We fly freight, mapping and relief missions to sites that have no runway.
We need a hybrid VTOL fixed-wing drone: it lifts off and lands vertically, and cruises on its wing.

1. Volume: 60 aircraft a year.
2. Take-off mass 120 kg, with 30 kg of payload. Empty mass, with everything but payload and fuel, no more than 72 kg.
3. Six hours and 500 km on one filling or charge, with the full payload.
4. Three minutes of hover in each flight at sea level. For gusts, total lift of at least 1.5 times the weight for ten seconds.
5. Full-mass manoeuvres and gusts of 3 g on the wing.
6. Touchdown at 1.2 m/s on firm, smooth pads.
7. Span up to 6.2 m and length up to 3.4 m, with all blades turning, to suit our shelter.
8. Two people take it apart with hand tools, for a van with a 3.2 m load floor.
9. Our cargo box hangs below the belly on four M6 screws, 200 x 140 mm apart. Small instruments ride inside on four M6 screws, 250 x 120 mm apart. Payloads need 24 V, 3 A and CAN.
10. Someone at a safe distance can arm the aircraft, and stop everything, with a hand transmitter that doesn't depend on the autopilot.
11. It stands outdoors in sun and rain.
12. Cost aim: 18,000 euros for the airframe's own parts, without engine, motors, batteries and electronics, with tooling spread over three years.

Processes and suppliers are open.

The designer's answer:

## Six hours decides the fuel, hover decides the rotors

At 120 kg the weight is 1,177 N. A wing of about 2.1 m² carries it at 34 m/s. With an assumed lift-to-drag ratio of 10, cruise takes 118 N x 34 m/s = 4.0 kW, or 5.7 kW at the shaft with a propeller efficiency of 0.7. Six hours is 34 kWh.

Hover is short but costly. Four 813 mm rotors have 2.08 m² of disc. At a figure of merit of 0.7 each needs about 6.4 kW for 294 N.

| Option | Result |
|---|---|
| Batteries for cruise | 34 kWh at 200 Wh/kg is 170 kg: impossible |
| Tilting rotors | No idle motors in cruise, but the tilt joints carry all lift and each is a single failure |
| **Four fixed electric rotors, petrol pusher** | Idle rotors add drag, but nothing tilts and each drive suits one job |

Petrol at 0.45 kg/kWh makes 2.6 kg/h, so two tanks hold 16 kg.

## Where five propellers fit

Two booms under the wing carry the rotors at x = ±850 mm and continue aft to the tail. The 762 mm pusher sits on the centreline behind the pod. Its radius and a lift rotor's add up to 787 mm; booms 924 mm out leave about 135 mm between the discs seen from the front. The discs also clear the wing's trailing edge by about 120 mm and the tail's leading edge by about 170 mm.

The tail is an inverted V with a flat top, which ties the booms together. Its projected 0.43 m² at 1.45 m gives a horizontal tail volume near 0.75. Payload and tanks lie round the main spar, so the balance hardly moves as they empty. The batteries in the nose balance the engine.

Diagonal rotors turn the same way, so that torque differences give yaw.

## Lift drives at the edge of their rating

With the centre of gravity slightly aft, a rear rotor gives 304 N. That takes 6.7 kW, or 14.2 N m if the blade needs only 4,520 rpm. The motor has a 100 x 38 mm stator: 25 kPa x π/2 x 0.1² x 0.038 = 15 N m lasting, and 25 N m at 42 kPa for ten seconds. Direct drive needs no gearbox. Each 200 A controller hangs under its motor with its fins in the open air.

At 25 N m and 6,000 rpm a rotor lifts about 536 N. On 834 mm of boom that is 447 N m at the front bolts. The 44 x 1.5 mm square 7075 spar keeps a section modulus of about 1,900 mm³ between its holes: 235 MPa, about half of yield.

Four such peaks draw about 900 A from sagging packs, which is all that 30 Ah at 30 C can give.

## A wing that unplugs with one bolt

At 3 g each outer wing puts about 1,420 N m into the seam. The 50 x 3 mm main spar, ground to 49.8 mm where it plugs in, sees 300 MPa there. The worst place is where the 32 x 2.5 mm outer spar takes over: 495 N m and 310 MPa, against about 480 MPa yield.

The spar enters the pod by 462 mm and bears in two blocks 415 mm apart, with about 3.5 kN on the inner and 5 kN on the outer one. A rear pin stops twist. A bolted flange at the seam would need many screws and access from outside; here one M10 cone bolt per side draws the wing home, and a blind-mate connector joins the leads. Four M6 bolts hold each boom, and two union nuts the tail.

## Control forces

Assuming 45 m/s and full deflection:

| Axis | Needed | Servo, lasting / peak |
|---|---|---|
| Aileron | about 2.4 N m | 3 / 8 N m |
| Ruddervator | about 1.4 N m | 1.5 / 4 N m |
| Throttle | under 1 N m, assumed | 1.5 / 4 N m |

Horn and servo arm are equally long, so torque passes 1:1. A middle hinge lets each aileron bend with the wing. The pusher engine gives 16 kW against 5.7 kW in cruise; the rest is for climb and the generator.

## Legs that must slide

Touchdown at 1.2 m/s brings ½ x 120 x 1.2² = 86 J. Two 10 mm bows of 7075 spring as their feet spread. Rubber feet would grip and lock them, so the soles are slippery UHMW-PE skids.

## Shells without lay-up

Hand-laid carbon would be lighter, but it takes many hours of skilled work on every aircraft, which a budget of 18,000 euros can hardly pay. Formed sheet needs only simple tools. The cost aim decides this, and mass pays for it.

| Pieces | Material | Process | What it asks |
|---|---|---|---|
| Skins, 1 to 2.2 mm | ASA, which stands sunlight | Thermoformed in hollow tools | Parting at the widest line |
| Wing cores | Foam | Moulded | Pockets open downward, with draft |
| Wing and boom spars | 7075-T6 tube | Sawn; plug-in ends ground | Constant sections |
| Frames, deck | Plywood | Laser | Flat shapes |
| Spar webs, loaded ribs, firewall | 7075-T6 plate | Laser | Flat shapes |
| Firewall cover | 304 stainless sheet | Laser | Flat shape |
| Wing hardpoints, motor mounts | 6061-T6 | Milled | Straight profiles |
| Pylons, tail corners, servo trays | PA12 | Powder printed | Ways out for powder |
| Tanks | HDPE | Rotationally moulded | Even walls, large radii |
| Cradle, payload tray | 5052 sheet | Laser, bent | Plain hat sections |

Bought: engine, motors, controllers, propellers, servos, packs, connectors and avionics.

## Leads, fuel and the stop circuit

Two 12-cell packs in series give 89 V. They plug into a dock as their cradle is screwed up, so the bus is dead with the cradle out. Leads run inside the wing and the booms. A plywood wall with sealed passages separates batteries from fuel. The 7075 firewall would melt in a petrol fire, so 0.5 mm of stainless steel over 3 mm of ceramic felt covers its engine side. The firewall's own screws clamp both on spacers. The cover and the passages still need a flame test. The radio receiver's relay cuts the contactor's coil, starter, servos and engine, whatever the autopilot does.

## Assembly and service

The skeleton of deck, longerons, frames, spar box and tanks is built on the bench, bonded into the lower shell, wired and closed. The engine comes off aft with its firewall. Tank fittings and wing bolts are reached through the payload hatch.

## Check against the brief

- **Take-off mass and payload:** 120 kg with 30 kg is possible, but only with 7 kg of fuel.
- **Empty mass 72 kg:** missed. The pieces add up to about 80 kg, and 83 kg with the harness. 11 kg must go: thin carbon skins, with all antennas moved outside them because carbon blocks radio, and smaller packs that still give three minutes of hover and 1.5 times the weight in lift, have to be weighed, balanced against the engine and priced.
- **Six hours, 500 km with 30 kg:** missed. 7 kg of fuel lasts about 2.7 h and 330 km. Full tanks leave 21 kg of payload and about 6 h, to be tested. At 72 kg empty, full tanks and full payload fit: 72 + 16 + 30 = 118 kg. Even then cruise alone burns 6 x 2.6 = 15.6 kg, so the test must show whether climb and generator leave six hours.
- **Hover, three minutes:** 28 kW with losses x 3 min = 1.4 of 2.7 kWh, so the energy is there. Heat in motors and leads is to be tested, with a rear motor at up to 95% of its rating.
- **Lift reserve 1.5:** estimated at about 1.75; to be tested.
- **3 g:** the spars hold by calculation; joints and bonds need a proof load.
- **Touchdown:** to be tested. The legs lock if friction exceeds about 0.4, so rough ground is excluded.
- **Size:** met, at 5.52 m span (limit 6.2 m) and 3.05 m length (limit 3.4 m) over turning rotors.
- **Van:** met for the 3.2 m floor, with the longest piece, an outer wing, at 2.74 m. Taking it apart means two wing bolts, eight boom bolts, two union nuts with set screws, and the hatch. That two people can handle every piece isn't shown: the pod's mass without its packs has to be worked out.
- **Payload interfaces:** met for both screw patterns, and for CAN. Power is missed: the rail has a 3 A fuse, which shouldn't carry more than about three quarters of its rating for long. 3 A / 0.75 asks for a 4 A fuse, with lead and socket to suit. Both kinds of payload use the sealed socket inside the bay, one at a time. A cargo box hangs under the shut hatch, so its lead passes a split grommet there. The grommet's 16 mm hole lets the plug through. The tray leaves only 11 mm to the hatch's sill, too little for a hand, so either payload's lead is plugged in before the tray is screwed up.
- **Remote arming and stop:** the circuit's layout provides both, through the stop receiver's own hand transmitter; the radio's range is to be tested.
- **Weather:** ASA suits sun; rain at the cooling slots is to be tested.
- **Cost:** not costed. Formed skins, laser-cut flats and sawn tube serve it. Parts at 60 sets a year, and tooling spread over 180 aircraft, have to be priced.

One more weakness: the tanks lie under a bonded skin, so replacing one means cutting the pod open. That stays open: either the upper skin gets a screwed panel over them, or you tell us that a pod may be scrapped with its tanks.

The model that follows doesn't have the carbon skins, the outside antennas, the smaller packs and the 4 A payload fuse with its lead and socket yet. The 11 kg, the firewall's flame test and the other open points above hold up its release. If carbon skins break the 18,000 euros, would you pay more or carry less?

design.py (build123d, millimetres) builds the pieces and their assembly, and ends with product, the parts list, where each made piece names the folder of its shop programs. Its other words: bodies: what moves as one, the first standing still; joins: how the copies of a body hold; joints: a tree, each at 0 in the pose drawn; loops: pins that close a linkage; cables: drawn only; order: each copy with the way it comes from, and how far; show: about six seconds of the product at work; bends: pressed aside as the other moves; yearly: how many are made in a year; spec: the ratings, loads, sizes and flows of such a product; drives: what moves each axis; tools: tool points with their payload; balances: it walks, flies, swims or balances. Part 1 of 6:

FILE: design.py
"""Hybrid VTOL fixed-wing drone, 120 kg at take-off. x runs aft, y to starboard, z up."""

import math
from collections import namedtuple
from functools import cache

from build123d import *


PORT, STARBOARD = SIDES = (-1, 1)
UPPER, LOWER = FACES = (1, -1)
BOND, RIM = 0.1, 0.08  # the bond line, and half of that between two skins
TUBE_BOND = 0.2  # the bond line on drawn tube, which keeps its own tolerance
SKIN, WING_SKIN, POD_SKIN, FLAP_SKIN = 1.5, 1.2, 2.2, 1
PLY, FRAME_PLY = 4, 6
FRAME_FIT = 0.02  # a frame's square edge seats on the tapering skin, and filled epoxy takes up the wedge beside it
CLEAR = {3: 3.4, 4: 4.5, 5: 5.5, 6: 6.6, 8: 9}
PITCH = {3: 0.5, 4: 0.7, 5: 0.8, 6: 1, 8: 1.25, 10: 1.5}
PILOT = 2.3  # for the 2.9 tapping screws
COUNTERSUNK_HEAD = 6.72  # ISO 10642 M3
ROUTER_R = 3
EDGE_BREAK = 0.3  # on the cut edges that a hand meets: the leg bows are chamfered, firewall and engine plate tumbled

# Pod. Its frame lies on the waterline, where the skins part. Rows: x, half width, height, depth.
WATERLINE = 460
POD_FULLNESS = {UPPER: 2.7, LOWER: 3}
POD_ROWS = [
    (-1150, 5, 5, 7), (-1147, 12, 12, 18), (-1140, 19, 20, 31), (-1125, 28, 31, 48), (-1100, 39, 44, 66),
    (-1050, 58, 67, 93), (-980, 80, 92, 117), (-900, 102, 114, 137), (-800, 125, 134, 154), (-700, 144, 148, 166),
    (-600, 159, 157, 174), (-450, 175, 164, 179), (-300, 184, 167, 180), (-150, 186, 166, 180), (0, 185, 161, 180),
    (150, 175, 148, 176), (300, 150, 124, 158), (380, 130, 107, 133), (450, 108, 90, 101), (480, 98, 82, 85),
]
# Wing roots. Rows: y, leading edge, trailing edge, thickness, camber, fullness of the rear half.
ROOT_ROWS = [
    (85, -640, 440, 262, 16, 0.55), (125, -610, 440, 226, 16, 0.5), (160, -548, 434, 188, 15, 0.38), (182, -478, 426, 164, 15, 0.3),
    (205, -420, 416, 142, 14, 0.23), (232, -364, 402, 121, 14, 0.16), (262, -308, 390, 104, 14, 0.1), (300, -242, 375, 88, 14, 0.05),
    (350, -180, 360, 77, 14, 0.02), (400, -146, 350, 72, 14, 0), (440, -133, 345, 70, 14, 0), (480, -129, 342, 69, 14, 0),
    (515, -127, 340, 68, 14, 0),
]
ROOT_BLEND, FIREWALL_X, FIREWALL, FIREWALL_GAP = 25, 450, 4, 0.4
FIRE_RING, FIRE_RING_WINDOW = 8, (0, -6, 172, 148, 28)  # the firewall is screwed to this ring
FIRE_FELT, FIRE_COVER, FIRE_SPACER = 3, 0.5, (5.3, 10)  # felt under steel on the engine side; the firewall's screws clamp both on spacers
RING_SCREWS = [(side * y, z) for y, z in ((30, 76), (30, -88)) for side in SIDES]
# Two bearers plug into the longerons, and the firewall is screwed through its ring to them
BEARER, BEARER_TONGUE, BEARER_SCREW_X, BEARER_SCREW_Z, BEARER_TAP = 10, 70, 366, (-26, 18), (14, 18)
# The engine's leads and its fuel part at connectors in the ring. y, z, thread.
ENGINE_PLUGS, RING_TONGUE = {"loom": (-25, -62, 16), "fuel": (0, -62, 12), "generator": (26, -62, 20)}, (48, -44)
BRACKET_FOOT, BRACKET_SCREW_Y, BRACKET_SCREW_Z = 8, 28, 22  # the throttle servo's bracket
BOOT_HOLE, BOOT_LENGTH, BOOT_FOLDS, BOOT_GRIP = 22, 50, 11, 2.7  # a bellows seals the throttle's rod in the firewall
NOSE_FRAME_X, BATTERY_FRAME_X, POWER_FRAME_X, REAR_FRAME_X = -900, -696, -326, 378  # front faces
LEG_FRAME_X, DOCK_FRAME_X = (-272, 294), -406
# Strips back the pod's seam between the frames; the corner at the wing root is stiff by its shape
LAP, LAP_GAP, LAP_END_X, LAP_CORNER_X = (20, 1.5), 1, (-1110, -160), -470
LAP_BOND = {"nose": 0.16, "cheek": 0.16, "flank": 0.12, "root": 0.2}  # the formed skins' inside varies
LONGERON, LONGERON_WALL, LONGERON_Y, LONGERON_X = 20, 1.5, 102, (-700, 386)
DECK_Z = -50  # its top
LONGERON_Z = DECK_Z - FRAME_PLY - LONGERON / 2
DECK_EDGE = [(POWER_FRAME_X + FRAME_PLY, 165), (100, 168), (230, 156), (REAR_FRAME_X, 118)]
HARNESS_Y, HARNESS_Z, HARNESS_HOLE = 68, -69, 16  # the cable way under the deck
Hatch = namedtuple("Hatch", "x length")
BATTERY_HATCH, PAYLOAD_HATCH = HATCHES = Hatch(-505, 330), Hatch(0, 350)  # in the belly
HATCH_WIDTH, HATCH_R, HATCH_GAP, HATCH_SCREW_Y = 260, 24, 0.5, 60
SILL_OUT, SILL_IN, SILL = 9, 14, 3.5
Tray = namedtuple("Tray", "x length floor sheet bend_r")
BATTERY_CRADLE, PAYLOAD_TRAY = TRAYS = Tray(-530, 240, -138, 2, 2), Tray(0, 300, -160, 3, 3)
TRAY_HALF, TRAY_FLANGE, TRAY_SCREW_IN = 86, 112, 25
RIVET_NUT_HOLE, RIVET_NUT_HEAD = 7, 1
TRAY_TOP = LONGERON_Z - LONGERON / 2 - RIVET_NUT_HEAD
TRAY_WINDOW, TRAY_WINDOW_X = 50, {BATTERY_CRADLE: (), PAYLOAD_TRAY: (-96, -32, 32, 96)}  # lighten the walls
PAYLOAD_HOLES = (250, 120)  # four M6 for a small load inside
CARGO_POSTS, CARGO_POST, CARGO_HOLE = (200, 140), (10, 30), 14  # a cargo box hangs on four M6 posts that pass through the shut hatch
CARGO_LEAD_X = -143  # the box's lead passes the hatch here, to the socket inside
PACK, PACK_Y, STRAP, MAT, SIDE_PAD = (240, 82, 150), 41.5, (25, 1.5), 3, 50
# The packs' poles are sunk sockets; the pins are the dock's, which is dead until the cradle is drawn up
DOCK_PIN, PACK_PIN_X, PACK_PIN_Y = (10, 18), 108, 28
CELL_PLUG, CELL_PLUG_X, CELL_PLUG_Y = (22, 4, 8), 104, 16.5  # two blades a pack, for its cells' taps and its thermistor
DOCK, DOCK_GAP, DOCK_SCREW_Y = (32, 170, 20), 2, 42
SWITCH_X, MASTER_X, FILLER_X, PANEL_HOLE, LIDAR_HOLE_X = -930, -790, -199, 12.2, -718  # in the belly
PITOT_Z, PITOT_BLOCK, STATIC_X, STATIC_Z, AIR_PORT = -3, 13, -770, -45, 4  # flush air data ports
# Cooling air enters under the nose and leaves by the battery hatch; the fuel bay breathes and drains by its own slots
AIR_SLOT, NOSE_SLOT_X, DRAIN, DRAIN_X = (8, 64), (-1010, -992, -974), 8, (-296, 270)
HATCH_SLOT_X = {BATTERY_HATCH: (-404, -386, -368), PAYLOAD_HATCH: (-124, -106, 106, 124)}

# Centre spar
SPAR_X, SPAR_Z = 25, 10
BLOCK_WIDTH, BLOCK_SCREW_Z, WEB = 72, 15, 3
BLOCK_TAP = (8, 11)  # thread and drilled depth
# A wing's spar bears in the inner and the outer block; the middle one only ties the webs together and leads the spar on.
SparBlock = namedtuple("SparBlock", "y low high length bore")
INNER_BLOCK, OUTER_BLOCK, MIDDLE_BLOCK = SparBlock(-440, -42, 31, 36, 50), SparBlock(-25.5, -28, 29, 36, 50), SparBlock(-230, -29, 29, 16, 51)
RIB_SCREW_X, RIB_TAP = 30.5, (10, 13)  # the pod's rib is screwed to the outer block
# The wing bolt's cone enters a hole in the spar from 2.6 off its centre, and draws the wing home. Each part: across, then how far it reaches from the head's underside
WING_BOLT_HEAD, WING_BOLT_THREAD, WING_BOLT_RELIEF, WING_BOLT_DOG, WING_BOLT_TIP, WING_BOLT_HOLE = (14, 6), (10, 17), (7.8, 3), (8, 23), (3, 29), 8.2
WING_WASHER = (10.7, 16.6, 2)  # a wedge-locking pair to DIN 25201-4, which stays on the bolt
HANGER, HANGER_ACCESS = 20, 11  # the longerons hang from the webs on two bars
WEB_TOP, CAP, CAP_SCREW_Y = 60, (20, 2, 224), (70, 208)  # a channel caps the webs: height, wall, half length
WEB_EDGE = [(120, DECK_Z), (230, -30), (330, -16), (468, -14), (468, 39), (330, 43), (230, WEB_TOP)]

# Tanks, before and behind the spar. Sections: half width, height, shoulder radius.
TANK_GAP, TANK_LENGTH, TANK_WALL, TANK_EDGE_R = 49, 287, 3, 14
TANK_BIG, TANK_SMALL = (166, 194, 110), (120, 148, 80)
FLANGE_X, FLANGE, FLANGE_SCREWS = 71, (58, 5), 48  # in the floor, over a window of the deck: 6 x M4 on a 48 circle
FLANGE_SPIGOT, FLANGE_HOLE = 24.6, 26  # the screws locate the flange; its spigot stands free in the hole
FLANGE_SEAL, FLANGE_GROOVE = (30, 4), (27.6, 38, 3)  # O-ring 30 x 4
TANK_PILOT, TANK_POCKET = (4, 10), (5, 8)  # blind pockets for the inserts: as moulded, and as drilled in one jig with the flange's hole
BARB_Z, BARB_REACH, BARB_ANGLES = 15, 24, (180, 125, 0, 235)
STAND_PIPE = 160  # the fuel rises no higher, which leaves it room to expand
TANK_STRAP_X, TANK_STRAP = 156, 38
# Each tank stands between two closed-cell foam pads, which back its flat ends and keep it off the screws' heads.
Pad = namedtuple("Pad", "width low high thick")
WEB_PAD, FRONT_PAD, REAR_PAD, PAD_HOLE = Pad(300, -34, 68, 10), Pad(200, -48, 50, 10), Pad(160, -40, 60, 20), 12
VENT_AT, VENT_NOTCH, FUEL_HOSE = (130, 300), (175, 158), 5

# Power gear on the power frame. Places: y, z. All terminals stand at one height, so that the bars lie flat on them.
TERMINAL_HEIGHT, TERMINAL_PITCH, TERMINAL_TAP, TERMINAL_D, BAR, BAR_TAB, BAR_END = 40, 40, 16, 20, 3, 30, 11
Post = namedtuple("Post", "flats screw tap")
INSULATOR, FUSE_POST = Post(20, 6, 12), Post(30, 8, TERMINAL_TAP)
Fuse = namedtuple("Fuse", "pitch width blade height screw")
BRANCH_FUSE, MAIN_FUSE = Fuse(44, 16, 1.5, 10, 6), Fuse(62, 22, 2, 12, 8)
Lug = namedtuple("Lug", "screw width palm barrel reach")
LEAD_LUG, FEEDER_LUG = Lug(6, 13, BAR, 8.8, 32), Lug(8, 20, 4, 14, 46)  # for 16 and for 50 mm2
MINUS_BAR, MINUS_Z, MINUS_LUG_Y, MINUS_POST_Y = 20, 22, 70, 36
BRANCH_Y, BRANCH_Z, FEEDER_Y = 34, (-34, -8), 162  # the plus bar's fuses, for the front and the rear rotors; the feeder's way down
SEAL_Y, SEAL_HOLE, SEAL_PITCH = 190, 40, 17  # where the leads pass the power frame into each wing root
# Bought boxes with two ears: length, width, height, screw.
Unit = namedtuple("Unit", "length width height screw")
EAR, EAR_THICK, TEE_NUT_HOLE = 10, 3, 5.5
CONTACTOR, SHUNT = Unit(72, 58, 36, 4), Unit(72, 44, 36, 4)
CONTACTOR_AT, SHUNT_AT = (-11, -118), (-46, 64)
ECU, PUMP = Unit(78, 46, 20, 4), Unit(66, 36, 40, 4)
ECU_AT, PUMP_AT = (-47, -106), (53, -104)
LIDAR, AIR_DATA = Unit(44, 40, 36, 4), Unit(36, 26, 16, 4)
LIDAR_AT, AIR_DATA_AT = (0, -128), (0, 122)
PAYLOAD_SOCKET, PAYLOAD_SOCKET_AT = Unit(40, 26, 18, 4), (0, -112)
# Avionics hang under a shelf above the packs. Places: x, y.
SHELF_Z, SHELF, SHELF_HALF = 100, 3, 104
AUTOPILOT, RADIO, PMU, BUFFER = Unit(90, 46, 30, 3), Unit(70, 44, 20, 3), Unit(110, 54, 34, 3), Unit(130, 46, 44, 3)
RECEIVER = Unit(56, 26, 22, 3)
HUNG = {AUTOPILOT: (-470, 0), RADIO: (-615, 58), PMU: (-478, -66), BUFFER: (-480, 66), RECEIVER: (-620, 17)}
BOSS_D, BOSS_H, FAN = 8, 8, (40, 10)
BOARD, BOARD_AT, BOARD_STAND = (136, 88, 1.6), (-612, -46), 6
BOARD_HOLES = [(x, y) for x in (-64, 0, 64) for y in (-40, 40)]
BOARD_PLUGS = {
    "supply": (-52, -32), "stop": (24, -6), "contactor": (-52, 36), "ignition": (-26, 36), "autopilot": (22, 36), "radio": (50, 37),
    "port": (60, 16), "starboard": (60, -18), "starter": (-58, 12), "payload": (-58, -4),
}

# Landing gear. The bow's inner face: half its flat top, then radius and angle of each arc, and the straight after it.
BOW_X, BOW_WIDTH, BOW, BOW_TOP = (-240, 325), 40, 10, 276
BOW_FLAT, BOW_ARCS = 106, [(112, 60, 10), (400, 25, 27)]
# The bow is as wide as its bending asks, and the four legs store 270 J: a sink of 2 m/s. Corners of its flat top: y, width; then the arc that tapers.
BOW_PLAN, BOW_TAPER = [(0, 68), (62, 68), (80, 86), (92, 86), (BOW_FLAT, 66)], 36
# Two bolts in line with the flight clamp it on each side, between the saddle's crest and a bevelled bar: it is stiff against drag,
# and still rocks across the aircraft, so that its middle springs too
LEG_BOLT_X, LEG_BOLT_Y, BOW_HOLE, BOW_ROCK, SADDLE_LENGTH = 17, 86, 9, 8, 60
ROCKER, ROCKER_LAND, ROCKER_BEVEL = (56, 14, 9), 3, 1
SADDLE_HALF, HARDPOINT_HALF, HARDPOINT_LENGTH, HARDPOINT_TOP, LEG_POST = 98, 108, 52, (-154, -118), 8
NUT_PLATE, SOLE, TOE, TOE_HOLE, TOE_HOLE_Y = (46, 20, 10), (50, 44, 4), 7, 8, 8
# A bow springs only as its feet slide outward, so the soles are skids. A boss round the toe's hole takes their drag, and two sunk screws hold each on
SOLE_BOSS, SOLE_LEAD_IN, SOLE_HOLE, SOLE_SCREW_X, SOLE_SINK, SOLE_POCKET = (14, 3), 0.6, 14.3, 14, 1, (4, 5.5)

# Outer wing. Its frame lies at the seam and leans by the dihedral.
SEAM_Y, DIHEDRAL, SEAM_GAP = 480, 1.5, (0.5, 1)
ROOT_SECTION, TIP_SECTION, TAPER_END = ROOT_ROWS[-2][1:5], (-44, 259, 44, 9), 1920
TIP_ROWS = [
    (2025, -39, 255, 43, 9, 0), (2080, -31, 253, 41, 8, 0), (2130, -18, 254, 39, 8, 0), (2175, 2, 257, 35, 7, 0),
    (2215, 30, 262, 30, 5, 0), (2246, 63, 268, 23, 3, 0), (2267, 100, 273, 15, 2, 0), (2279, 135, 276, 8, 1, 0),
]
TRAILING_EDGE = 1.5  # half its thickness
Tube = namedtuple("Tube", "d wall start end")
MAIN_SPAR, OUTER_SPAR, REAR_SPAR = Tube(50, 3, -462, 870), Tube(32, 2.5, 755, 1920), Tube(20, 1.5, -30, 690)
REAR_SPAR_X, BUSH_LENGTH, BUSH_FLANGE = 180, 110, 3
STUB_PLAY = {MAIN_SPAR: 0.2, REAR_SPAR: 0.15}  # the ends that enter the pod are ground this much under size
PIN_SOCKET, PIN_SOCKET_FLANGE, PRESS_FIT = (24, 6), (28, 1.5), 0.04  # in the pod's rib, for the rear spar's end
POD_RIB_Y, ROOT_RIB_Y, BOOM_RIB_Y, SEAM_RIB = -5.5, 3, 423, 4  # their middles, and the plate of the first two
GASKET, GASKET_RIM = 6, 7  # the foam between those two
DOUBLER, DOUBLER_LAP, DOUBLER_LEAD_IN = (84, 58), 12, 0.5  # round the main spar, behind the root rib
DOUBLER_Y = ROOT_RIB_Y + SEAM_RIB / 2 + BOND + DOUBLER_LAP / 2
CORE_SHARE, CORE_END, CORE_WAY_TOP = 0.8, 2250, 13  # rigid foam lines the wing to this share of its chord
CORE_WALL, CORE_NOSE, CORE_DRAFT, CORE_BAY_END = 6, 18, 1.5, 2170
# A core is a roof under the upper skin, on webs that run along the span; the bays between them, from x to x
CORE_BAYS = {
    "inner": [(-130, -33), (-28, -5), (55, 107), (112, 165), (195, 250)], "middle": [(-130, -60), (-55, -5), (55, 107), (112, 165), (195, 250)],
    "outer": [(-130, 4), (46, 102), (107, 190)], "tip": [(46, 95), (100, 149), (154, 210)],
}
GNSS, GNSS_SCREWS, GNSS_AT = (56, 18), 32, (92, 1500, 3)  # a satellite antenna with its compass in each wing
PLUG_X, PLUG_Z, PLUG, PLUG_SCREWS, POWER_LEAD_X = -62, 5, (56, 28, 26), 70, (-21, -7, 7, 21)
POWER_PIN, SIGNAL_ROW, SIGNAL_ROW_Y = 6, (36, 3), 10
FLOAT, FLOAT_BUSH, PLUG_FLANGE = 1, (5, 10, 1.5), 5  # the pod's half floats on two bushes, so that it takes no load
BOOM_PLUG_HEIGHT, BOOM_SOCKET, BOOM_SOCKET_SCREWS = 18, (32, 24), 65  # each boom plugs into its wing as it is bolted on
SERVO_LEAD_X, CROSS_LEAD_Y, ANTENNA_LEAD_X = -46, 1030, 70
ROOT_SLOTS = [(68, 106), (118, 154), (204, 256)]
INNER_SLOTS, OUTER_SLOTS = [(62, 104), (114, 156), (200, 250)], [(52, 96), (106, 150)]  # the ribs' slots
AILERON_FROM, AILERON_TO, AILERON_SHARE, AILERON_LAP = 899, 1796, 0.76, 7.5
HINGE_RIB, HINGE_ROD, HINGE_BORE, FLAP_GAP, FLAP_EDGE = 8, 4, 4.3, 1, 1.2
THRUST_COLLAR, FLAP_SPIGOT, FLAP_NOTCH = (18, 7.6), 8, 7
AILERON_RIBS, AILERON_HORN_Y, HORN = (36, 16), 24, 5
MIDDLE_HINGE_Y, MIDDLE_HINGE_FOOT, HINGE_NOTCH_X = 468, (2.5, 40, 16), -9.3  # under the skin's lip
MIDDLE_HINGE_WIDTH, MIDDLE_HINGE_EYE, MIDDLE_HINGE_NECK = 24, 24, 6

# Servos lie on flush trays. Case length, width, depth; arm; rod between its ball centres.
Servo = namedtuple("Servo", "length width depth arm link")
WING_SERVO, TAIL_SERVO = Servo(60, 30, 48, 32, 75), Servo(40, 20, 38, 24, 60)
THROTTLE_SERVO = TAIL_SERVO._replace(link=115)
BALL, ARM, SERVO_Y, SERVO_EAR = (8, 6), 4, 9, (8, 8, 3)
ROD_END_LENGTH, ROD_GRIP = 21, 8.5

# Booms, in the wing's frame. Rows: x, half width, height, depth, fullness above, fullness below.
BOOM_Y, BOOM_Z, BOOM_PARTING, BOOM_BACK, BOOM_DRAFT = 443, -49, 6, 17.9, 2
BOOM_SKIN = {UPPER: 1.7, LOWER: 1.2}
ROTOR_X, BOOM_END_X = 850, 1300
BOOM_SECTION, PAD_SECTION = (29, BOOM_BACK, 33, 6, 3.6), (61, BOOM_BACK, 36, 8, 2.6)
PAD_FLARE = [(0, 1), (20, 0.93), (40, 0.73), (60, 0.46), (80, 0.23), (100, 0.08), (120, 0.01), (140, 0)]
BOOM_NOSE = [
    (-966, 4, 4, 4, 2.5, 2), (-964, 9, 8, 6, 3, 2), (-959, 16, 12, 9, 4, 2), (-949, 25, 15, 14, 5, 2.1),
    (-932, 36, 17, 21, 6, 2.2), (-910, 47, BOOM_BACK, 29, 7, 2.4), (-890, 55, BOOM_BACK, 34, 8, 2.5), (-870, 60, BOOM_BACK, 36, 8, 2.6),
]
BOOM_TAIL = [(1240, *BOOM_SECTION), (1260, 28, BOOM_BACK, 33, 5, 3.3), (1280, 27, BOOM_BACK, 32, 3.4, 2.7), (1300, 25.5, BOOM_BACK, 31, 2.3, 2.2), (1320, 25, BOOM_BACK, 31, 2, 2)]
BOOM_SPAR, BOOM_SPAR_R = Tube(44, 1.5, -896, 1245), 6  # square
BOOM_BOLT_X, BOOM_BOLT_Y, HARDPOINT_WIDTH, HARDPOINT_TAP, SLEEVE_D = (-16, 205), 10, 36, (16, 20), 12
# Hardpoints on the spars: front, rear, bottom, top, spar.
WING_HARDPOINTS = [(-24, 54, -17, 38, (SPAR_X, MAIN_SPAR)), (165, 215, -4, 24, (REAR_SPAR_X, REAR_SPAR))]
LEAD_HOLE_X, LEAD_HOLE = (PLUG_X - 14, PLUG_X + 14), 24
PYLON_X, PYLON_HALF, PYLON_RAMP = (-152, 226), 24, 42
MOUNT_LENGTH, MOUNT_HALF, MOUNT_TOP, MOUNT_FLANGE, MOUNT_WALL = 48, 38, 16, 6, 3
MOTOR_SCREWS, MOTOR_OPENING, PHASE_HOLE_X, PHASE_HOLE = (32, 62), 104, 35, 16  # 4 x M5 on a 70 circle
MOTOR_D, MOTOR_HEIGHT, MOTOR_SHAFT, ROTOR_SCREWS, CLAMP = 108, 56, 15, 30, (42, 3)  # rotor hub 4 x M5 on 30, 10 pilot
# Each controller lies against its motor's mount, with its fins in the open air under the pad; its leads rise through one round hole
ESC, ESC_R, ESC_FINS, ESC_SEAT, ESC_X = (120, 72, 20), 34, (8, 3, 5, 12), 8, 838  # fins: depth, gap, pitch, gaps. They stand below the pad's outline
ESC_SCREW_X, ESC_LEAD_X = (ROTOR_X - 60, ROTOR_X + 36), ROTOR_X - 38
ESC_GAP = 4  # the motor draws its cooling air into the pad round the controller

# Tail joint: a union nut, M44 x 1.5, draws the spigot into the boom's end. Its skirt slides back over the tail pod's nose to free the thread.
COLLAR_THREAD, COLLAR_PITCH, COLLAR_D, COLLAR_X, COLLAR_LENGTH = 44, 1.5, 54, 1303, 30
COLLAR_SHOULDER, COLLAR_SKIRT, POD_NOSE_D, INSERT_FLANGE = 7, 10, 49, (29, 2)
JOINT_X, JOINT_BORE, BOOM_PLUG = 1312, 25, 35
PLUG_POCKET = (35, 31)  # lightens the boom end's square plug
SPIGOT_D, SPIGOT_LENGTH, SPIGOT_FLANGE, SHANK_D, SHANK_END = 32, 39, (41, 4), 36, 1410
SPIGOT_PLAY = 0.15  # before the spigot is hard anodised and its socket anodised

# Tail. A slope's frame lies at the upper corner, with y down the slope.
TAIL_LE, TAIL_CHORD, TAIL_THICK = 1424, 232, 30
TAIL_TOP_HALF, TAIL_SLOPE, ELBOW_TOP = 217, 36.3, 7
RUDDER_X, RUDDER_FROM, RUDDER_TO, RUDDER_LAP = 1590, 55, 775, 5.5
RUDDER_RIBS, RUDDER_HORN_Y, RUDDER_GAP = (16, 64), 22, 2.5  # the middle hinge locates it, and its ends are free to grow
TAIL_POD_D, TAIL_POD_X, TAIL_CONE_X, TAIL_END_X, TAIL_POD_WALL = 54, 1333, 1700, 1792, 2
TAIL_FLARE = [(805, 1422, 1656, 30), (825, 1414, 1657, 32), (840, 1401, 1662, 35), (852, 1382, 1672, 39), (868, 1362, 1682, 42)]
FOOT_WALL, FOOT_NOSE, FOOT_EDGE = 2.5, 6, 22  # the flared foot is hollow, but for its leading and trailing edge
TAIL_SPAR_X, SLOPE_SPAR, TOP_SPAR = 1472, Tube(20, 1, 12, 846), Tube(20, 1, -208, 208)
TAIL_SPIGOT, TOP_RIB_Y, TAIL_RIB_Y, TAIL_LEAD_X = 15, 60, (240, 610), 1515

# Engine: an opposed twin on a four-eared plate. Its frame lies on the plate's rear face.
ISOLATORS, ISOLATOR, PLATE, PLATE_EAR, PLATE_HALF, PLATE_RECESS = (132, 116), (30, 20), 10, 24, 44, (38, 2)
ENGINE_X = FIREWALL_X + ISOLATOR[1] + PLATE - PLATE_RECESS[1]
ENGINE_SCREWS, CRANKCASE_D, CYLINDER_X, FIN = 64, 84, 80, 92  # 4 x M6 on a 64 square
INTAKE_X, INTAKE_Y, THROTTLE_Z, FILTER_TOP = 62, 66, 80, 186
HUB_X, PUSHER_SCREWS, PUSHER_WASHER = 200, 34, (56, 5)  # pusher hub 6 x M5 on 34, 10 pilot

# Propellers. Rows: radius, chord, pitch angle, thickness, rise, sweep.
ROTOR_ANGLE, ROTOR_HUB, PILOT_D = 45, (42, 13), 10.1
ROTOR_BLADE = [
    (10, 34, 0, 11, 0, 0), (40, 36, 6, 11, 0, 0), (70, 48, 17, 9, -1, 3), (105, 70, 21, 8, -1, 8), (140, 78, 17.5, 7, 0, 9),
    (210, 73, 12, 5.5, 1, 7), (290, 61, 8.5, 4, 2, 5), (350, 50, 7, 3, 3, 4), (374, 45, 6.5, 2.6, 3, 5), (384, 34, 6.5, 2.2, 3, 10.5),
    (395, 20, 6, 1.6, 2.5, 17.5), (406, 6, 6, 1, 2, 24.5),
]
PUSHER_ANGLE, PUSHER_HUB = 40, (60, 24)
PUSHER_BLADE = [
    (14, 44, 0, 20, 0, 0), (50, 46, 18, 19, 0, 0), (100, 58, 29, 14, 0, 0), (170, 64, 18.5, 10, 0, 0), (250, 58, 13, 7, 0, 0),
    (320, 46, 10, 5, 0, 0), (365, 34, 9, 3.5, 0, 0), (381, 18, 8.5, 2, 0, 0),
]


# ---------------------------------------------------------------- frames and small helpers

POD = Pos(0, 0, WATERLINE)
WING = POD * Pos(0, SEAM_Y, 0) * Rot(DIHEDRAL, 0, 0)
BOOM = WING * Pos(0, BOOM_Y, BOOM_Z)
SLOPE_LENGTH = (BOOM.position.Y - TAIL_TOP_HALF) / math.cos(math.radians(TAIL_SLOPE))
TAIL_TOP = Pos(0, 0, BOOM.position.Z + SLOPE_LENGTH * math.sin(math.radians(TAIL_SLOPE)))
SLOPE = TAIL_TOP * Pos(0, TAIL_TOP_HALF, 0) * Rot(-TAIL_SLOPE, 0, 0)
ENGINE = POD * Pos(ENGINE_X, 0, 0)
AFT, FORWARD, OUT, IN, UP, DOWN = (1, 0, 0), (-1, 0, 0), (0, 1, 0), (0, -1, 0), (0, 0, 1), (0, 0, -1)
ROLLED = Rot(180, 0, 0)
BASE = (Align.CENTER, Align.CENTER, Align.MIN)
TOP = (Align.CENTER, Align.CENTER, Align.MAX)


def facing(at, way):
    """A place whose z points that way; its x lies along the aircraft, or else across it."""
    way = Vector(way).normalized()
    x_dir = Vector(OUT) if abs(way.X) > 0.9 else Vector(AFT)
    return Plane(at, x_dir - way * x_dir.dot(way), way).location


def port(place):
    """The place on the port side that answers to one on starboard."""
    plane = Plane(place)
    return Plane(*(Vector(v.X, -v.Y, v.Z) for v in (plane.origin, plane.x_dir, plane.z_dir))).location


def pair(*places, flip=Pos()):
    """Places on port, then on starboard. A piece that isn't even about its own y is flipped for port."""
    return [*(port(place) * flip for place in places), *places]


def sided(place, side):
    return place if side == STARBOARD else port(place)


def spot(place, x=0, y=0, z=0):
    return (place * Pos(x, y, z)).position


def across(x):
    """The place of a flat piece that stands across the pod, with its front face at x."""
    return POD * Plane.YZ.offset(x).location


def handed(shape, side):
    """Pieces are drawn for starboard; the port piece is the mirror image."""
    return shape if side == STARBOARD else shape.mirror(Plane.XZ)


def blend(a, b, share):
    return tuple(p + (q - p) * share for p, q in zip(a, b))


def corners(length, width):
    return [(i * length / 2, j * width / 2) for i in SIDES for j in SIDES]


def circle_of(count, d, start=0):
    return [(d / 2 * math.cos(t), d / 2 * math.sin(t)) for t in (math.radians(start + 360 * k / count) for k in range(count))]


def block(x, y, z):
    """A box between two values on each axis."""
    return Solid.make_box(abs(x[1] - x[0]), abs(y[1] - y[0]), abs(z[1] - z[0]), Plane((min(x), min(y), min(z))))


def rod(d, start, end):
    way = Vector(end) - Vector(start)
    return Solid.make_cylinder(d / 2, way.length, Plane(start, z_dir=way))


def turned(*outline):
    """A piece of revolution about z, from its corners (diameter, z)."""
    with BuildPart() as piece:
        with BuildSketch(Plane.XZ):
            Polygon(*[(d / 2, z) for d, z in outline], align=None)
        revolve(axis=Axis.Z)
    return piece.part


# ---------------------------------------------------------------- lofted bodies


def foil_height(u, thickness, camber, full, face, edge=TRAILING_EDGE):
    """Height of one face of a NACA four-digit section at the share u of its chord."""
    naca = 10 * (0.2969 * math.sqrt(u) - 0.126 * u - 0.3516 * u**2 + 0.2843 * u**3 - 0.1036 * u**4)
    return 4 * camber * u * (1 - u) + face * (thickness / 2 * (naca + 4 * full * u**3 * (1 - u)) + edge * u)


def foil(y, nose, tail, thickness, camber, full, face, steps=12):
    shares = [(k / steps) ** 2 for k in range(steps + 1)]
    return [Vector(nose + u * (tail - nose), y, foil_height(u, thickness, camber, full, face, TRAILING_EDGE + 3 * full)) for u in shares]


def foil_at(row, x, face):
    return foil_height((x - row[1]) / (row[2] - row[1]), *row[3:], face)


def arch(x, half, height, fullness, face, draft=0, steps=18):
    """Half a superellipse across x, leaning in by the draft; a fullness of 2 is an ellipse."""
    turns = [math.pi * k / steps for k in range(steps + 1)]
    reach = [(abs(math.cos(t)) ** fullness + abs(math.sin(t)) ** fullness) ** (-1 / fullness) for t in turns]
    lean = math.tan(math.radians(draft)) * height
    return [Vector(x, (half - lean * r * math.sin(t)) * r * math.cos(t), face * height * r * math.sin(t)) for t, r in zip(turns, reach)]


def heading(points, k):
    if k == 0:
        return (points[1] * 4 - points[0] * 3 - points[2]) / 2
    if k == len(points) - 1:
        return heading(points[::-1], 0) * -1
    return (points[k + 1] - points[k - 1]) / 2


def curve(points):
    ends = [heading(points, 0), heading(points, len(points) - 1)]
    return Edge.make_spline(points, ends, parameters=list(range(len(points))), scale=False)


def inset(sections, wall, face, along):
    """Flat sections moved inward by the wall, square to the surface that they span."""
    if not wall:
        return sections
    moved = []
    for k, points in enumerate(sections):
        before, after = sections[max(k - 1, 0)], sections[min(k + 1, len(sections) - 1)]
        inside = 0 < k < len(sections) - 1
        ways = [(b - p).normalized() + (p - a).normalized() if inside else b - a for a, p, b in zip(before, points, after)]
        normals = [heading(points, i).cross(way).normalized() for i, way in enumerate(ways)]
        inward = -wall * math.copysign(1, normals[len(points) // 2].Z * face)
        row = [p + n * inward for p, n in zip(points, normals)]
        level = sum(p.dot(along) for p in row) / len(row)
        row = [p + way * ((level - p.dot(along)) / way.dot(along)) for p, way in zip(row, ways)]
        if along.Y:  # a trailing edge keeps a wall too
            tip = heading(row, len(row) - 1)
            row[-1] += tip * ((points[-1].X - wall - row[-1].X) / tip.X)
        moved.append([p if abs(was.Z) > 1e-6 else Vector(p.X, p.Y, 0) for p, was in zip(row, points)])  # rims stay on the parting
    return moved


def skirted(edges, face, wall):
    """Closes one face's outline by a skirt that runs on past the parting."""
    first, last, skirt = edges[0] @ 0, edges[-1] @ 1, -face * (6 + wall)
    points = [last, Vector(last.X, last.Y, skirt), Vector(first.X, first.Y, skirt), first]
    return Wire([*edges, *(Edge.make_line(a, b) for a, b in zip(points, points[1:]))])


def half_body(sections, wall, face, along, breaks=()):
    """What lies within a skin, less the wall, lofted from break to break."""
    wires = [skirted([curve(points)], face, wall) for points in inset(sections, wall, face, Vector(along))]
    ends = [0, *breaks, len(wires) - 1]
    first, *rest = (Solid.make_loft(wires[a : b + 1], b == a + 1) for a, b in zip(ends, ends[1:]))
    return first.fuse(*rest, glue=True) if rest else first


def whole_wire(upper, lower):
    return Wire([curve(upper), Edge.make_line(upper[-1], lower[-1]), curve(lower)])


def foil_loft(rows):
    return Solid.make_loft([whole_wire(*(foil(*row, face) for face in FACES)) for row in rows], len(rows) == 2)


@cache
def fuselage(face, wall=0):
    sections = [arch(x, half, height if face == UPPER else depth, POD_FULLNESS[face], face) for x, half, height, depth in POD_ROWS]
    return half_body(sections, wall, face, AFT)


@cache
def wing_root(face, wall=0):
    return half_body([foil(*row, face) for row in ROOT_ROWS], wall, face, OUT)


@cache
def pod_body(face, wall=0):
    """Fuselage and wing roots on one side of the parting, blended where they meet."""
    body = fuselage(face, wall).fuse(*(handed(wing_root(face, wall), side) for side in SIDES))
    body = (body & block((-2000, 2000), (-600, 600), (face * RIM / 2, face * 400))).solid()
    return body.fillet(ROOT_BLEND + wall, [e for e in body.edges() if e.length > 900 and face * e.center().Z > 15])


def wing_row(y):
    return (y, *blend(ROOT_SECTION, TIP_SECTION, y / TAPER_END), 0)


@cache
def wing_body(face, wall=0):
    rows = [wing_row(-40), wing_row(TAPER_END), wing_row(TAPER_END + 50), *TIP_ROWS]
    if wall > 0:
        rows[-1] = blend(*TIP_ROWS[-2:], 0.92)
    return half_body([foil(*row, face) for row in rows], wall, face, OUT, [1])


@cache
def boom_body(face, wall=0):
    """Nose and front pad, a straight, the rear pad, a straight, and the round end."""
    flare = [(d, blend(BOOM_SECTION, PAD_SECTION, share)) for d, share in PAD_FLARE]
    front = [*BOOM_NOSE, *((d - ROTOR_X, *section) for d, section in flare)]
    rear = [(ROTOR_X - d, *section) for d, section in flare[:0:-1]] + [(ROTOR_X + d, *section) for d, section in flare]
    rows = front + rear + BOOM_TAIL
    sections = [arch(x, half, *((height, above) if face == UPPER else (depth, below)), face, BOOM_DRAFT) for x, half, height, depth, above, below in rows]
    return half_body(sections, wall, face, AFT, [len(front) - 1, len(front), len(front + rear) - 1, len(front + rear)])


def tail_row(y):
    return (y, TAIL_LE, TAIL_LE + TAIL_CHORD, TAIL_THICK, 0, 0)


@cache
def tail_body(face, wall=0):
    return half_body([foil(*tail_row(y), face) for y in (-260, 820)], wall, face, OUT)


def skin(body, face, wall, x=(-2000, 2000), y=(-2400, 2400)):
    """One half of a body between x and y, hollowed to the wall."""
    return (body(face) & block(x, y, (face * RIM, face * 400))) - body(face, wall)


def within(body, wall, shape, faces=FACES):
    """So much of a shape as lies inside a body's wall."""
    first, *rest = (shape & block((-2000, 2000), (-2400, 2400), (0, face * 400)) & body(face, wall) for face in faces)
    return first + rest


def outline(body, wall, plane, keep=(0.004, 0.996)):
    """The room inside a skin, as a face in the plane's own coordinates."""
    edges = []
    for face in FACES:
        edge = plane.to_local_coords(max((Face.make_rect(5000, 5000, plane) & body(face, wall)).edges(), key=lambda e: e.length))
        ends = keep if (edge @ 0).X < (edge @ 1).X else (1 - keep[1], 1 - keep[0])
        edges.append(edge.trim(*ends))
    tips = [sorted((edge @ 0, edge @ 1), key=lambda p: p.X) for edge in edges]
    return Face(Wire([*edges, *(Edge.make_line(a, b) for a, b in zip(*tips))]))


def belly(x, y, body=fuselage):
    """A place on the belly, with z outward."""
    return facing(*body(LOWER).find_intersection_points(Axis((x, y, -400), UP))[0])


# ---------------------------------------------------------------- pod


def hatch_outline(hatch, more=0):
    with BuildSketch() as shape:
        with Locations((hatch.x, 0)):
            RectangleRounded(hatch.length + 2 * more, HATCH_WIDTH + 2 * more, HATCH_R + more)
    return shape.sketch


def hatch_screws(hatch):
    return [belly(hatch.x + x, y) for x, y in corners(hatch.length - SILL_IN - 1, 2 * HATCH_SCREW_Y)]


def air_slots(spots):
    with BuildSketch() as slots:
        with Locations([(x, 0) for x in spots]):
            RectangleRounded(*AIR_SLOT, ROUTER_R + 0.5)
    return slots.sketch


LEG_BOLTS = corners(2 * LEG_BOLT_X, 2 * LEG_BOLT_Y)


def belly_windows():
    with BuildSketch() as windows:
        add([*(hatch_outline(hatch) for hatch in HATCHES), air_slots(NOSE_SLOT_X)])
        with Locations([(x, 0) for x in DRAIN_X]):
            Circle(DRAIN / 2)
        with Locations([(x, 0) for x in BOW_X]), Locations(LEG_BOLTS):
            Circle(CLEAR[6] / 2)
        with Locations((FILLER_X, 0)):
            Circle(PANEL_HOLE / 2)
        with Locations((LIDAR_HOLE_X, 0)):
            Circle(15)
    return windows.sketch


VENT, SWITCHES = belly(*VENT_AT, wing_root), [belly(x, 0) for x in (SWITCH_X, MASTER_X)]
CARGO_LEAD = belly(CARGO_LEAD_X, 0)
PITOT = facing((POD_ROWS[0][0], 0, PITOT_Z), FORWARD)

STATIC_PORTS = pair(facing(*fuselage(LOWER).find_intersection_points(Axis((STATIC_X, 400, STATIC_Z), IN))[0]))


def make_pod_skin(face):
    with BuildPart() as shell:
        add(skin(pod_body, face, POD_SKIN, (-2000, FIREWALL_X), (SEAM_GAP[0] - SEAM_Y, SEAM_Y - SEAM_GAP[0])))
        corners_inside = fuselage(face, POD_SKIN).find_intersection_points(Axis((ROOT_ROWS[0][2] - POD_SKIN, -200, face * 7), OUT))
        with Locations([Location(at, (0, 0, 45)) for at, _ in corners_inside]):
            Box(2, 2, 15, mode=Mode.SUBTRACT)  # the sheet draws round the trailing edge's corner
        if face == LOWER:
            extrude(belly_windows(), -300, mode=Mode.SUBTRACT)
            add([rod(AIR_PORT + BOND, spot(place, z=2), spot(place, z=-8)) for place in (PITOT, *STATIC_PORTS)], mode=Mode.SUBTRACT)
            add([rod(PANEL_HOLE, spot(place, z=3), spot(place, z=-6)) for place in SWITCHES], mode=Mode.SUBTRACT)
            add(rod(CLEAR[6], spot(VENT, z=3), spot(VENT, z=-6)), mode=Mode.SUBTRACT)  # the tanks vent far from the mufflers
    return shell.part


LAPS = {
    "nose": (LAP_END_X[0], NOSE_FRAME_X - LAP_GAP), "cheek": (NOSE_FRAME_X + FRAME_PLY + LAP_GAP, BATTERY_FRAME_X - LAP_GAP),
    "flank": (LAP_CORNER_X, POWER_FRAME_X - LAP_GAP), "root": (POWER_FRAME_X + FRAME_PLY + LAP_GAP, LAP_END_X[1]),
}


@cache
def lap_rims(span, width, depth, pitch=9):
    """Level curves along the pod's inside, from the lower edge of a strip on the seam to its upper."""
    (front, rear), steps = span, round((span[1] - span[0]) / pitch)

    def rim(z):
        body = pod_body(UPPER if z > 0 else LOWER, POD_SKIN + depth)
        return curve([body.find_intersection_points(Axis((front + (rear - front) * k / steps, SEAM_Y, z), IN))[0][0] for k in range(steps + 1)])

    return [rim(width * (k / 5 - 0.5)) for k in range(6)]


def make_lap_strip(bay, side):
    """Bonded inside the lower skin's rim: it leads the upper skin on, and laps the seam."""
    rims = zip(*(lap_rims(LAPS[bay], LAP[0], LAP_BOND[bay] + depth) for depth in (0, LAP[1])))
    with BuildPart() as strip:
        loft([Face(Wire([outer, Edge.make_line(outer @ 1, inner @ 1), inner, Edge.make_line(inner @ 0, outer @ 0)])) for outer, inner in rims])
    return handed(strip.part, side)


def make_pitot_block():
    """Fills the tip of the nose, and holds the pitot tube."""
    x = (PITOT.position.X + POD_SKIN + BOND, PITOT.position.X + PITOT_BLOCK)
    with BuildPart() as nose:
        add(within(fuselage, POD_SKIN + BOND, block(x, (-30, 30), (-40, 0)), [LOWER]))
        add(block(x, (-3, 3), (PITOT_Z, PITOT_Z + 5)))
        add(rod(AIR_PORT + 2 * BOND, spot(PITOT), spot(PITOT, z=-AIR_PORT_LENGTH)), mode=Mode.SUBTRACT)
    return nose.part


def hatch_windows(hatch):
    with BuildSketch() as windows:
        add(air_slots(HATCH_SLOT_X[hatch]))
        if hatch == PAYLOAD_HATCH:
            with Locations(corners(*CARGO_POSTS)):
                Circle(CARGO_HOLE / 2)
            with Locations((CARGO_LEAD_X, 0)):
                Circle(HATCH_GROMMET.hole / 2)
    return windows.sketch


def make_hatch(hatch):
    with BuildPart() as cover:
        extrude(hatch_outline(hatch, -HATCH_GAP) - hatch_windows(hatch), -300)
        add(fuselage(LOWER), mode=Mode.INTERSECT)
        add(fuselage(LOWER, POD_SKIN), mode=Mode.SUBTRACT)
        add(block((-2000, 2000), (-200, 200), (-20, 20)), mode=Mode.SUBTRACT)
        with Locations(hatch_screws(hatch)):
            Cylinder(CLEAR[4] / 2, 10, mode=Mode.SUBTRACT)
    return cover.part


def make_sill(hatch):
    """A doubler inside the opening, which the hatch is screwed to."""
    with BuildPart() as sill:
        extrude(hatch_outline(hatch, SILL_OUT) - hatch_outline(hatch, -SILL_IN), -300)
        add(fuselage(LOWER, POD_SKIN + BOND), mode=Mode.INTERSECT)
        add([fuselage(LOWER, POD_SKIN + BOND + SILL), block((-2000, 2000), (-200, 200), (-20, 20))], mode=Mode.SUBTRACT)
        with Locations(hatch_screws(hatch)):
            Cylinder(2.5, 20, mode=Mode.SUBTRACT)
    return sill.part


def frame_outline(x, thickness=FRAME_PLY, gap=FRAME_FIT):
    """The fuselage's inside at the smaller face of a frame; x is across, y up."""
    return outline(fuselage, POD_SKIN + gap, Plane.YZ.offset(x + thickness * (x > -250)))


def ears(unit, at=(0, 0)):
    return [(at[0] + side * (unit.length + EAR) / 2, at[1]) for side in SIDES]


def frame(x, windows=(), holes=(), units=(), longerons=True, top=None, shape=None):
    """A plywood frame. windows: (y, z, width, height, radius); holes: (y, z, d); units: (unit, place)."""
    with BuildPart() as plate:
        with BuildSketch():
            add(shape or frame_outline(x))
            if top is not None:
                split(bisect_by=Plane.XZ.offset(-top))
            for y, z, width, height, radius in windows:
                with Locations((y, z)):
                    RectangleRounded(width, height, radius, mode=Mode.SUBTRACT)
            for y, z, d in [*holes, *((*ear, TEE_NUT_HOLE) for unit, at in units for ear in ears(unit, at))]:
                with Locations((y, z)):
                    Circle(d / 2, mode=Mode.SUBTRACT)
            if longerons:
                with Locations([(side * LONGERON_Y, LONGERON_Z) for side in SIDES]):
                    Rectangle(LONGERON + 2 * BOND, LONGERON + 2 * BOND, mode=Mode.SUBTRACT)
        extrude(amount=FRAME_PLY)
    return plate.part


Grommet = namedtuple("Grommet", "bore hole rim sheet")
GROMMET, FRAME_GROMMET, GENERATOR_GROMMET = Grommet(6.2, 10, 14, FIREWALL), Grommet(6.2, 10, 14, FRAME_PLY), Grommet(9.7, 14, 18, FRAME_PLY)
HATCH_GROMMET = Grommet(6.2, 16, 20, POD_SKIN + 0.1)  # split, and its hole lets the lead's plug through
FRAME_PASSES = {-HARNESS_Y: FRAME_GROMMET, 0: FRAME_GROMMET, HARNESS_Y: GENERATOR_GROMMET}  # engine loom, payload, generator
DOCK_Z = BATTERY_CRADLE.floor + MAT + PACK[2] + DOCK_GAP
DOCK_SCREWS = [(side * DOCK_SCREW_Y, DOCK_Z + 8) for side in SIDES]
BAR_X = POWER_FRAME_X - TERMINAL_HEIGHT  # the bars' rear face
# The terminals, from port to starboard: y, z.
SHUNT_POLES, CONTACTOR_POLES = ([(y + side * TERMINAL_PITCH / 2, z) for side in SIDES] for y, z in (SHUNT_AT, CONTACTOR_AT))
FUSE_POST_AT = (CONTACTOR_POLES[1][0] + MAIN_FUSE.pitch, CONTACTOR_AT[1])
DOCK_POLES = [(DOCK_FRAME_X - DOCK[0] / 2, -side * SHUNT_POLES[0][0], DOCK_Z + DOCK[2] + 1) for side in SIDES]
BRANCHES = [(side * BRANCH_Y, z) for side in SIDES for z in BRANCH_Z]
PLUS_POST, MINUS_POSTS = (0, sum(BRANCH_Z) / 2), [(side * MINUS_POST_Y, MINUS_Z) for side in SIDES]
INSULATOR_AT = [PLUS_POST, *MINUS_POSTS, *((y + math.copysign(BRANCH_FUSE.pitch, y), z) for y, z in BRANCHES)]


def make_nose_frame():
    return frame(NOSE_FRAME_X, [(0, -4, 140, 190, 60)], longerons=False)


def make_battery_frame():
    return frame(BATTERY_FRAME_X, [(0, 22, 210, 130, 50), (0, -76, 150, 40, 18)], units=[(LIDAR, LIDAR_AT), (AIR_DATA, AIR_DATA_AT)])


def make_dock_frame():
    """An arch on the longerons, behind the packs, that carries their dock."""
    top, bottom = DOCK_Z + DOCK[2] - 1, LONGERON_Z - LONGERON + 2
    with BuildSketch() as arch_outline:
        with Locations((0, (top + bottom) / 2)):
            RectangleRounded(2 * (LONGERON_Y + LONGERON - 2), top - bottom, 12)
        with Locations((0, bottom)):
            RectangleRounded(2 * (LONGERON_Y - LONGERON + 2), 2 * (DOCK_Z - 8 - bottom), 24, mode=Mode.SUBTRACT)
    return frame(DOCK_FRAME_X, holes=[(*at, CLEAR[4]) for at in DOCK_SCREWS], shape=arch_outline.sketch)


def make_power_frame():
    """The vapour wall between the batteries and the fuel: it fills the wing roots too, and every lead passes it in a seal."""
    plane = Plane.YZ.offset(POWER_FRAME_X)
    halves = [plane.to_local_coords((Face.make_rect(2000, 2000, plane) & pod_body(face, POD_SKIN + FRAME_FIT)).face()) for face in FACES]
    rims = [[edge for edge in half.edges() if abs(edge.center().Y) > RIM] for half in halves]
    tips = [sorted((v.center() for v in half.vertices() if abs(v.Y) < RIM), key=lambda p: p.X) for half in halves]
    shape = Face(Wire([*rims[0], *rims[1], *(Edge.make_line(a, b) for a, b in zip(*tips))]))
    holes = [(*at, CLEAR[6]) for at in INSULATOR_AT] + [(*FUSE_POST_AT, CLEAR[8])] + [(side * SEAL_Y, 0, SEAL_HOLE) for side in SIDES]
    holes += [(y, HARNESS_Z, grommet.hole) for y, grommet in FRAME_PASSES.items()]
    return frame(POWER_FRAME_X, holes=holes, units=[(CONTACTOR, CONTACTOR_AT), (SHUNT, SHUNT_AT)], shape=shape)


def make_leg_frame(k):
    units = [[(PAYLOAD_SOCKET, PAYLOAD_SOCKET_AT)], [(ECU, ECU_AT), (PUMP, PUMP_AT)]][k]
    windows = [[(side * 70, -116, 44, 40, 18) for side in SIDES], []][k]
    return frame(LEG_FRAME_X[k], windows, [(y, HARNESS_Z, HARNESS_HOLE) for y in FRAME_PASSES], units, top=DECK_Z - FRAME_PLY)


def make_rear_frame():
    """A second wall between the tanks and the engine, open only for the leads under the deck."""
    return frame(REAR_FRAME_X, [(0, HARNESS_Z - 1, 120, 22, 10)])


BEARER_Y = LONGERON_Y - LONGERON / 2 + LONGERON_WALL + BOND + BEARER / 2
BEARER_SCREWS = [(side * BEARER_Y, z) for side in SIDES for z in BEARER_SCREW_Z]
THROTTLE_LEAD_AT = (-60, -16)  # y, z
THROTTLE_SERVO_Z = THROTTLE_Z - 2 * THROTTLE_SERVO.arm
BOOT_AT = (0, THROTTLE_Z - THROTTLE_SERVO.arm)
BRACKET_SCREWS = [(-BRACKET_SCREW_Y, THROTTLE_SERVO_Z + side * BRACKET_SCREW_Z) for side in SIDES]
FIRE_RING_X = FIREWALL_X - FIREWALL - FIRE_RING


def make_firewall_ring():
    (y, z, *window), (tongue, top) = FIRE_RING_WINDOW, RING_TONGUE
    holes = [(*at, 5) for at in RING_SCREWS] + [(*at, CLEAR[5]) for at in BEARER_SCREWS] + [(y, z, d + 0.3) for y, z, d in ENGINE_PLUGS.values()]
    with BuildPart() as ring:
        with BuildSketch():
            add(frame_outline(FIRE_RING_X, FIRE_RING))
            with Locations((y, z)):
                RectangleRounded(*window, mode=Mode.SUBTRACT)
            with Locations(BOOT_AT):
                Circle(BOOT_HOLE / 2 + 3, mode=Mode.SUBTRACT)  # room for the boot's lip
            with Locations((0, top - 22)):
                RectangleRounded(2 * tongue, 44, 6)
            for *at, d in holes:
                with Locations(tuple(at)):
                    Circle(d / 2, mode=Mode.SUBTRACT)
        extrude(amount=FIRE_RING)
    return ring.part


def make_engine_bearer():
    """Its tongue is bonded and screwed in a longeron; its head stands in front of the ring."""
    half, end, (low, high) = LONGERON / 2 - LONGERON_WALL - TUBE_BOND, LONGERON_X[1], BEARER_SCREW_Z
    bottom, top = LONGERON_Z - half, LONGERON_Z + half
    with BuildPart() as bearer:
        with BuildSketch(Plane.XZ) as shape:
            head = [(end + 12, bottom), (FIRE_RING_X, low - 10), (FIRE_RING_X, high + 8), (FIRE_RING_X - 24, high + 8), (end + 4, top)]
            Polygon((end - BEARER_TONGUE, bottom), *head, (end - BEARER_TONGUE, top), align=None)
            fillet([v for v in shape.vertices() if end < v.X < FIRE_RING_X], 4)
            with Locations((BEARER_SCREW_X, LONGERON_Z)):
                Circle(2.5, mode=Mode.SUBTRACT)
        extrude(amount=BEARER / 2, both=True)
        with Locations([facing((FIRE_RING_X, 0, z), AFT) for z in BEARER_SCREW_Z]):
            add([tapped(5, *BEARER_TAP)], mode=Mode.SUBTRACT)
    return bearer.part


def make_firewall():
    """Comes out aft with the engine and the throttle's servo on it, once the plugs in its lower window are pulled."""
    holes = {GROMMET.hole: [THROTTLE_LEAD_AT], BOOT_HOLE: [BOOT_AT], CLEAR[8]: corners(*ISOLATORS), CLEAR[5]: RING_SCREWS + BEARER_SCREWS, CLEAR[4]: BRACKET_SCREWS}
    with BuildPart() as plate:
        with BuildSketch():
            add(frame_outline(FIREWALL_X - FIREWALL, FIREWALL, FIREWALL_GAP))
            for d, spots in holes.items():
                with Locations(*spots):
                    Circle(d / 2, mode=Mode.SUBTRACT)
            with Locations(ENGINE_PLUGS["fuel"][:2]):
                SlotOverall(86, 28, mode=Mode.SUBTRACT)
        extrude(amount=FIREWALL)
    return plate.part


def make_fire_shield(x, thick, screw_hole):
    """The firewall's felt, or its steel cover. It laps the skins' edge, and leaves only a round hole for each plug in the lower window."""
    holes = {
        ISOLATOR[0] + 2: corners(*ISOLATORS), BOOT_HOLE + 7: [BOOT_AT], GROMMET.rim + 2: [THROTTLE_LEAD_AT], 9: BRACKET_SCREWS,
        screw_hole: RING_SCREWS + BEARER_SCREWS,
    }
    with BuildPart() as sheet:
        with BuildSketch():
            add(frame_outline(x, thick, -POD_SKIN))
            for d, spots in holes.items():
                with Locations(*spots):
                    Circle(d / 2, mode=Mode.SUBTRACT)
            for y, z, d in ENGINE_PLUGS.values():
                with Locations((y, z)):
                    Circle(d / 2 + 2.5, mode=Mode.SUBTRACT)
        extrude(amount=thick)
    return sheet.part


def make_fire_spacer():
    bore, d = FIRE_SPACER
    return turned((bore, 0), (d, 0), (d, FIRE_FELT), (bore, FIRE_FELT))


def tray_screws(tray):
    return [(tray.x + x, y) for x, y in corners(tray.length - 2 * TRAY_SCREW_IN, 2 * LONGERON_Y)]


RIVET_NUT_X = sorted({x for tray in TRAYS for x, _ in tray_screws(tray)})


def make_longeron():
    with BuildPart() as tube:
        with BuildSketch(Plane.YZ.offset(LONGERON_X[0])):
            Rectangle(LONGERON, LONGERON)
            Rectangle(LONGERON - 2 * LONGERON_WALL, LONGERON - 2 * LONGERON_WALL, mode=Mode.SUBTRACT)
        extrude(amount=LONGERON_X[1] - LONGERON_X[0])
        with Locations([(x, 0, 0) for x in RIVET_NUT_X]):
            Cylinder(RIVET_NUT_HOLE / 2, LONGERON, align=TOP, mode=Mode.SUBTRACT)
        with Locations((SPAR_X, 0, 0)):
            Cylinder(CLEAR[6] / 2, LONGERON, align=BASE, mode=Mode.SUBTRACT)
            Cylinder(HANGER_ACCESS / 2, LONGERON, align=TOP, mode=Mode.SUBTRACT)
        add(rod(CLEAR[5], (BEARER_SCREW_X, -LONGERON, 0), (BEARER_SCREW_X, LONGERON, 0)), mode=Mode.SUBTRACT)
    return tube.part


def make_hanger():
    """Lies on the deck between the webs, with a longeron bolted up to it."""
    with BuildPart() as bar:
        Box(BLOCK_WIDTH, HANGER, HANGER)
        Cylinder(3, HANGER, mode=Mode.SUBTRACT)
        with Locations([facing((side * BLOCK_WIDTH / 2, 0, 0), (side, 0, 0)) for side in SIDES]):
            add([tapped(5, *BLOCK_TAP)], mode=Mode.SUBTRACT)
    return bar.part


def tank_section(x, more=0):
    """The tank's section at x from its big end, as a sketch across x."""
    half, height, shoulder = blend(TANK_BIG, TANK_SMALL, x / TANK_LENGTH)
    with BuildSketch(Plane.YZ.offset(x)) as section:
        with Locations((0, height / 2)):
            Rectangle(2 * (half + more), height + 2 * more)
        fillet(section.vertices().group_by(Axis.Y)[-1], shoulder + more)
        fillet(section.vertices().group_by(Axis.Y)[0], TANK_EDGE_R + 6 + more)
    return section.sketch


STRAP_Y = blend(TANK_BIG, TANK_SMALL, TANK_STRAP_X / TANK_LENGTH)[0]


def make_deck():
    with BuildPart() as deck:
        with BuildSketch():
            Polygon(*[(x, -y) for x, y in DECK_EDGE], *DECK_EDGE[::-1], align=None)
            with Locations([(SPAR_X + x, y) for x, y in corners(2 * (TANK_GAP + TANK_STRAP_X), 2 * STRAP_Y + STRAP[1])]):
                RectangleRounded(TANK_STRAP + 4, 10, 2, mode=Mode.SUBTRACT)
            with Locations([(SPAR_X, side * (SEAM_Y + INNER_BLOCK.y)) for side in SIDES]):
                Circle(11, mode=Mode.SUBTRACT)  # wing bolts
            with Locations([(SPAR_X, side * LONGERON_Y) for side in SIDES]):
                Circle(CLEAR[6] / 2, mode=Mode.SUBTRACT)
            with Locations([(SPAR_X + side * x, 0) for side in SIDES for x in (TANK_GAP + FLANGE_X, 215)]):
                SlotOverall(140, 64, rotation=90, mode=Mode.SUBTRACT)
            with Locations(VENT_NOTCH):
                Circle(9, mode=Mode.SUBTRACT)
        extrude(amount=-FRAME_PLY)
    return deck.part


def make_spar_block(size):
    """A sleeve for the wing's spar, about the spar's axis, with tapped faces for the webs."""
    with BuildPart() as sleeve:
        with BuildSketch(Plane.XZ) as section:
            with Locations((0, (size.low + size.high) / 2)):
                Rectangle(BLOCK_WIDTH, size.high - size.low)
            chamfer(section.vertices(), 8)
            Circle(size.bore / 2, mode=Mode.SUBTRACT)
        extrude(amount=size.length / 2, both=True)
        chamfer(sleeve.edges().filter_by(GeomType.CIRCLE), 1)
        with Locations([facing((side * BLOCK_WIDTH / 2, 0, z), (side, 0, 0)) for side in SIDES for z in (-BLOCK_SCREW_Z, BLOCK_SCREW_Z)]):
            add([tapped(5, *BLOCK_TAP)], mode=Mode.SUBTRACT)
        if size == INNER_BLOCK:
            add(rod(WING_BOLT_THREAD[0], (0, 0, size.low), (0, 0, 0)), mode=Mode.SUBTRACT)
        if size == OUTER_BLOCK:
            with Locations([facing((side * RIB_SCREW_X, size.length / 2, 0), OUT) for side in SIDES]):
                add([tapped(5, *RIB_TAP)], mode=Mode.SUBTRACT)
    return sleeve.part


def make_wing_bolt():
    """Its head seats on its washer at z = 0. Backed out by seven turns it frees the spar, and stays in its thread."""
    (flats, head), (d, length), (neck, relief) = WING_BOLT_HEAD, WING_BOLT_THREAD, WING_BOLT_RELIEF
    dog, tip = ((across_it, -z) for across_it, z in (WING_BOLT_DOG, WING_BOLT_TIP))
    with BuildPart() as bolt:
        with BuildSketch():
            RegularPolygon(flats / 2, 6, major_radius=False)
        extrude(amount=head)
        add(turned((0, 0), (flats + 4, 0), (flats + 4, head - 2), (flats, head), (0, head)), mode=Mode.INTERSECT)
        add(turned((0, 0), (neck, 0), (neck, -relief), (d, -relief), (d, 1 - length), (dog[0], -length), dog, tip, (0, tip[1])))
    return bolt.part


def tapped(d, thread, drilled):
    """A blind tapped hole below z = 0, with the drill's point."""
    core = d - PITCH[d]
    return turned((0, 0), (d, 0), (d, -thread), (core, -thread), (core, -drilled), (0, -drilled - 0.3 * core))


SPAR_BLOCKS = [WING * Pos(SPAR_X, size.y, SPAR_Z) for size in (INNER_BLOCK, OUTER_BLOCK, MIDDLE_BLOCK)]  # lined up on a mandrel
HANGERS = pair(POD * Pos(SPAR_X, LONGERON_Y, DECK_Z + HANGER / 2))
WEB_SCREWS = [(place * Pos(0, 0, z)).position for place in pair(*SPAR_BLOCKS) for z in (-BLOCK_SCREW_Z, BLOCK_SCREW_Z)] + [place.position for place in HANGERS]
CAP_SCREWS = [(side * y, WEB_TOP - CAP[0] / 2 + 1) for side in SIDES for y in CAP_SCREW_Y]
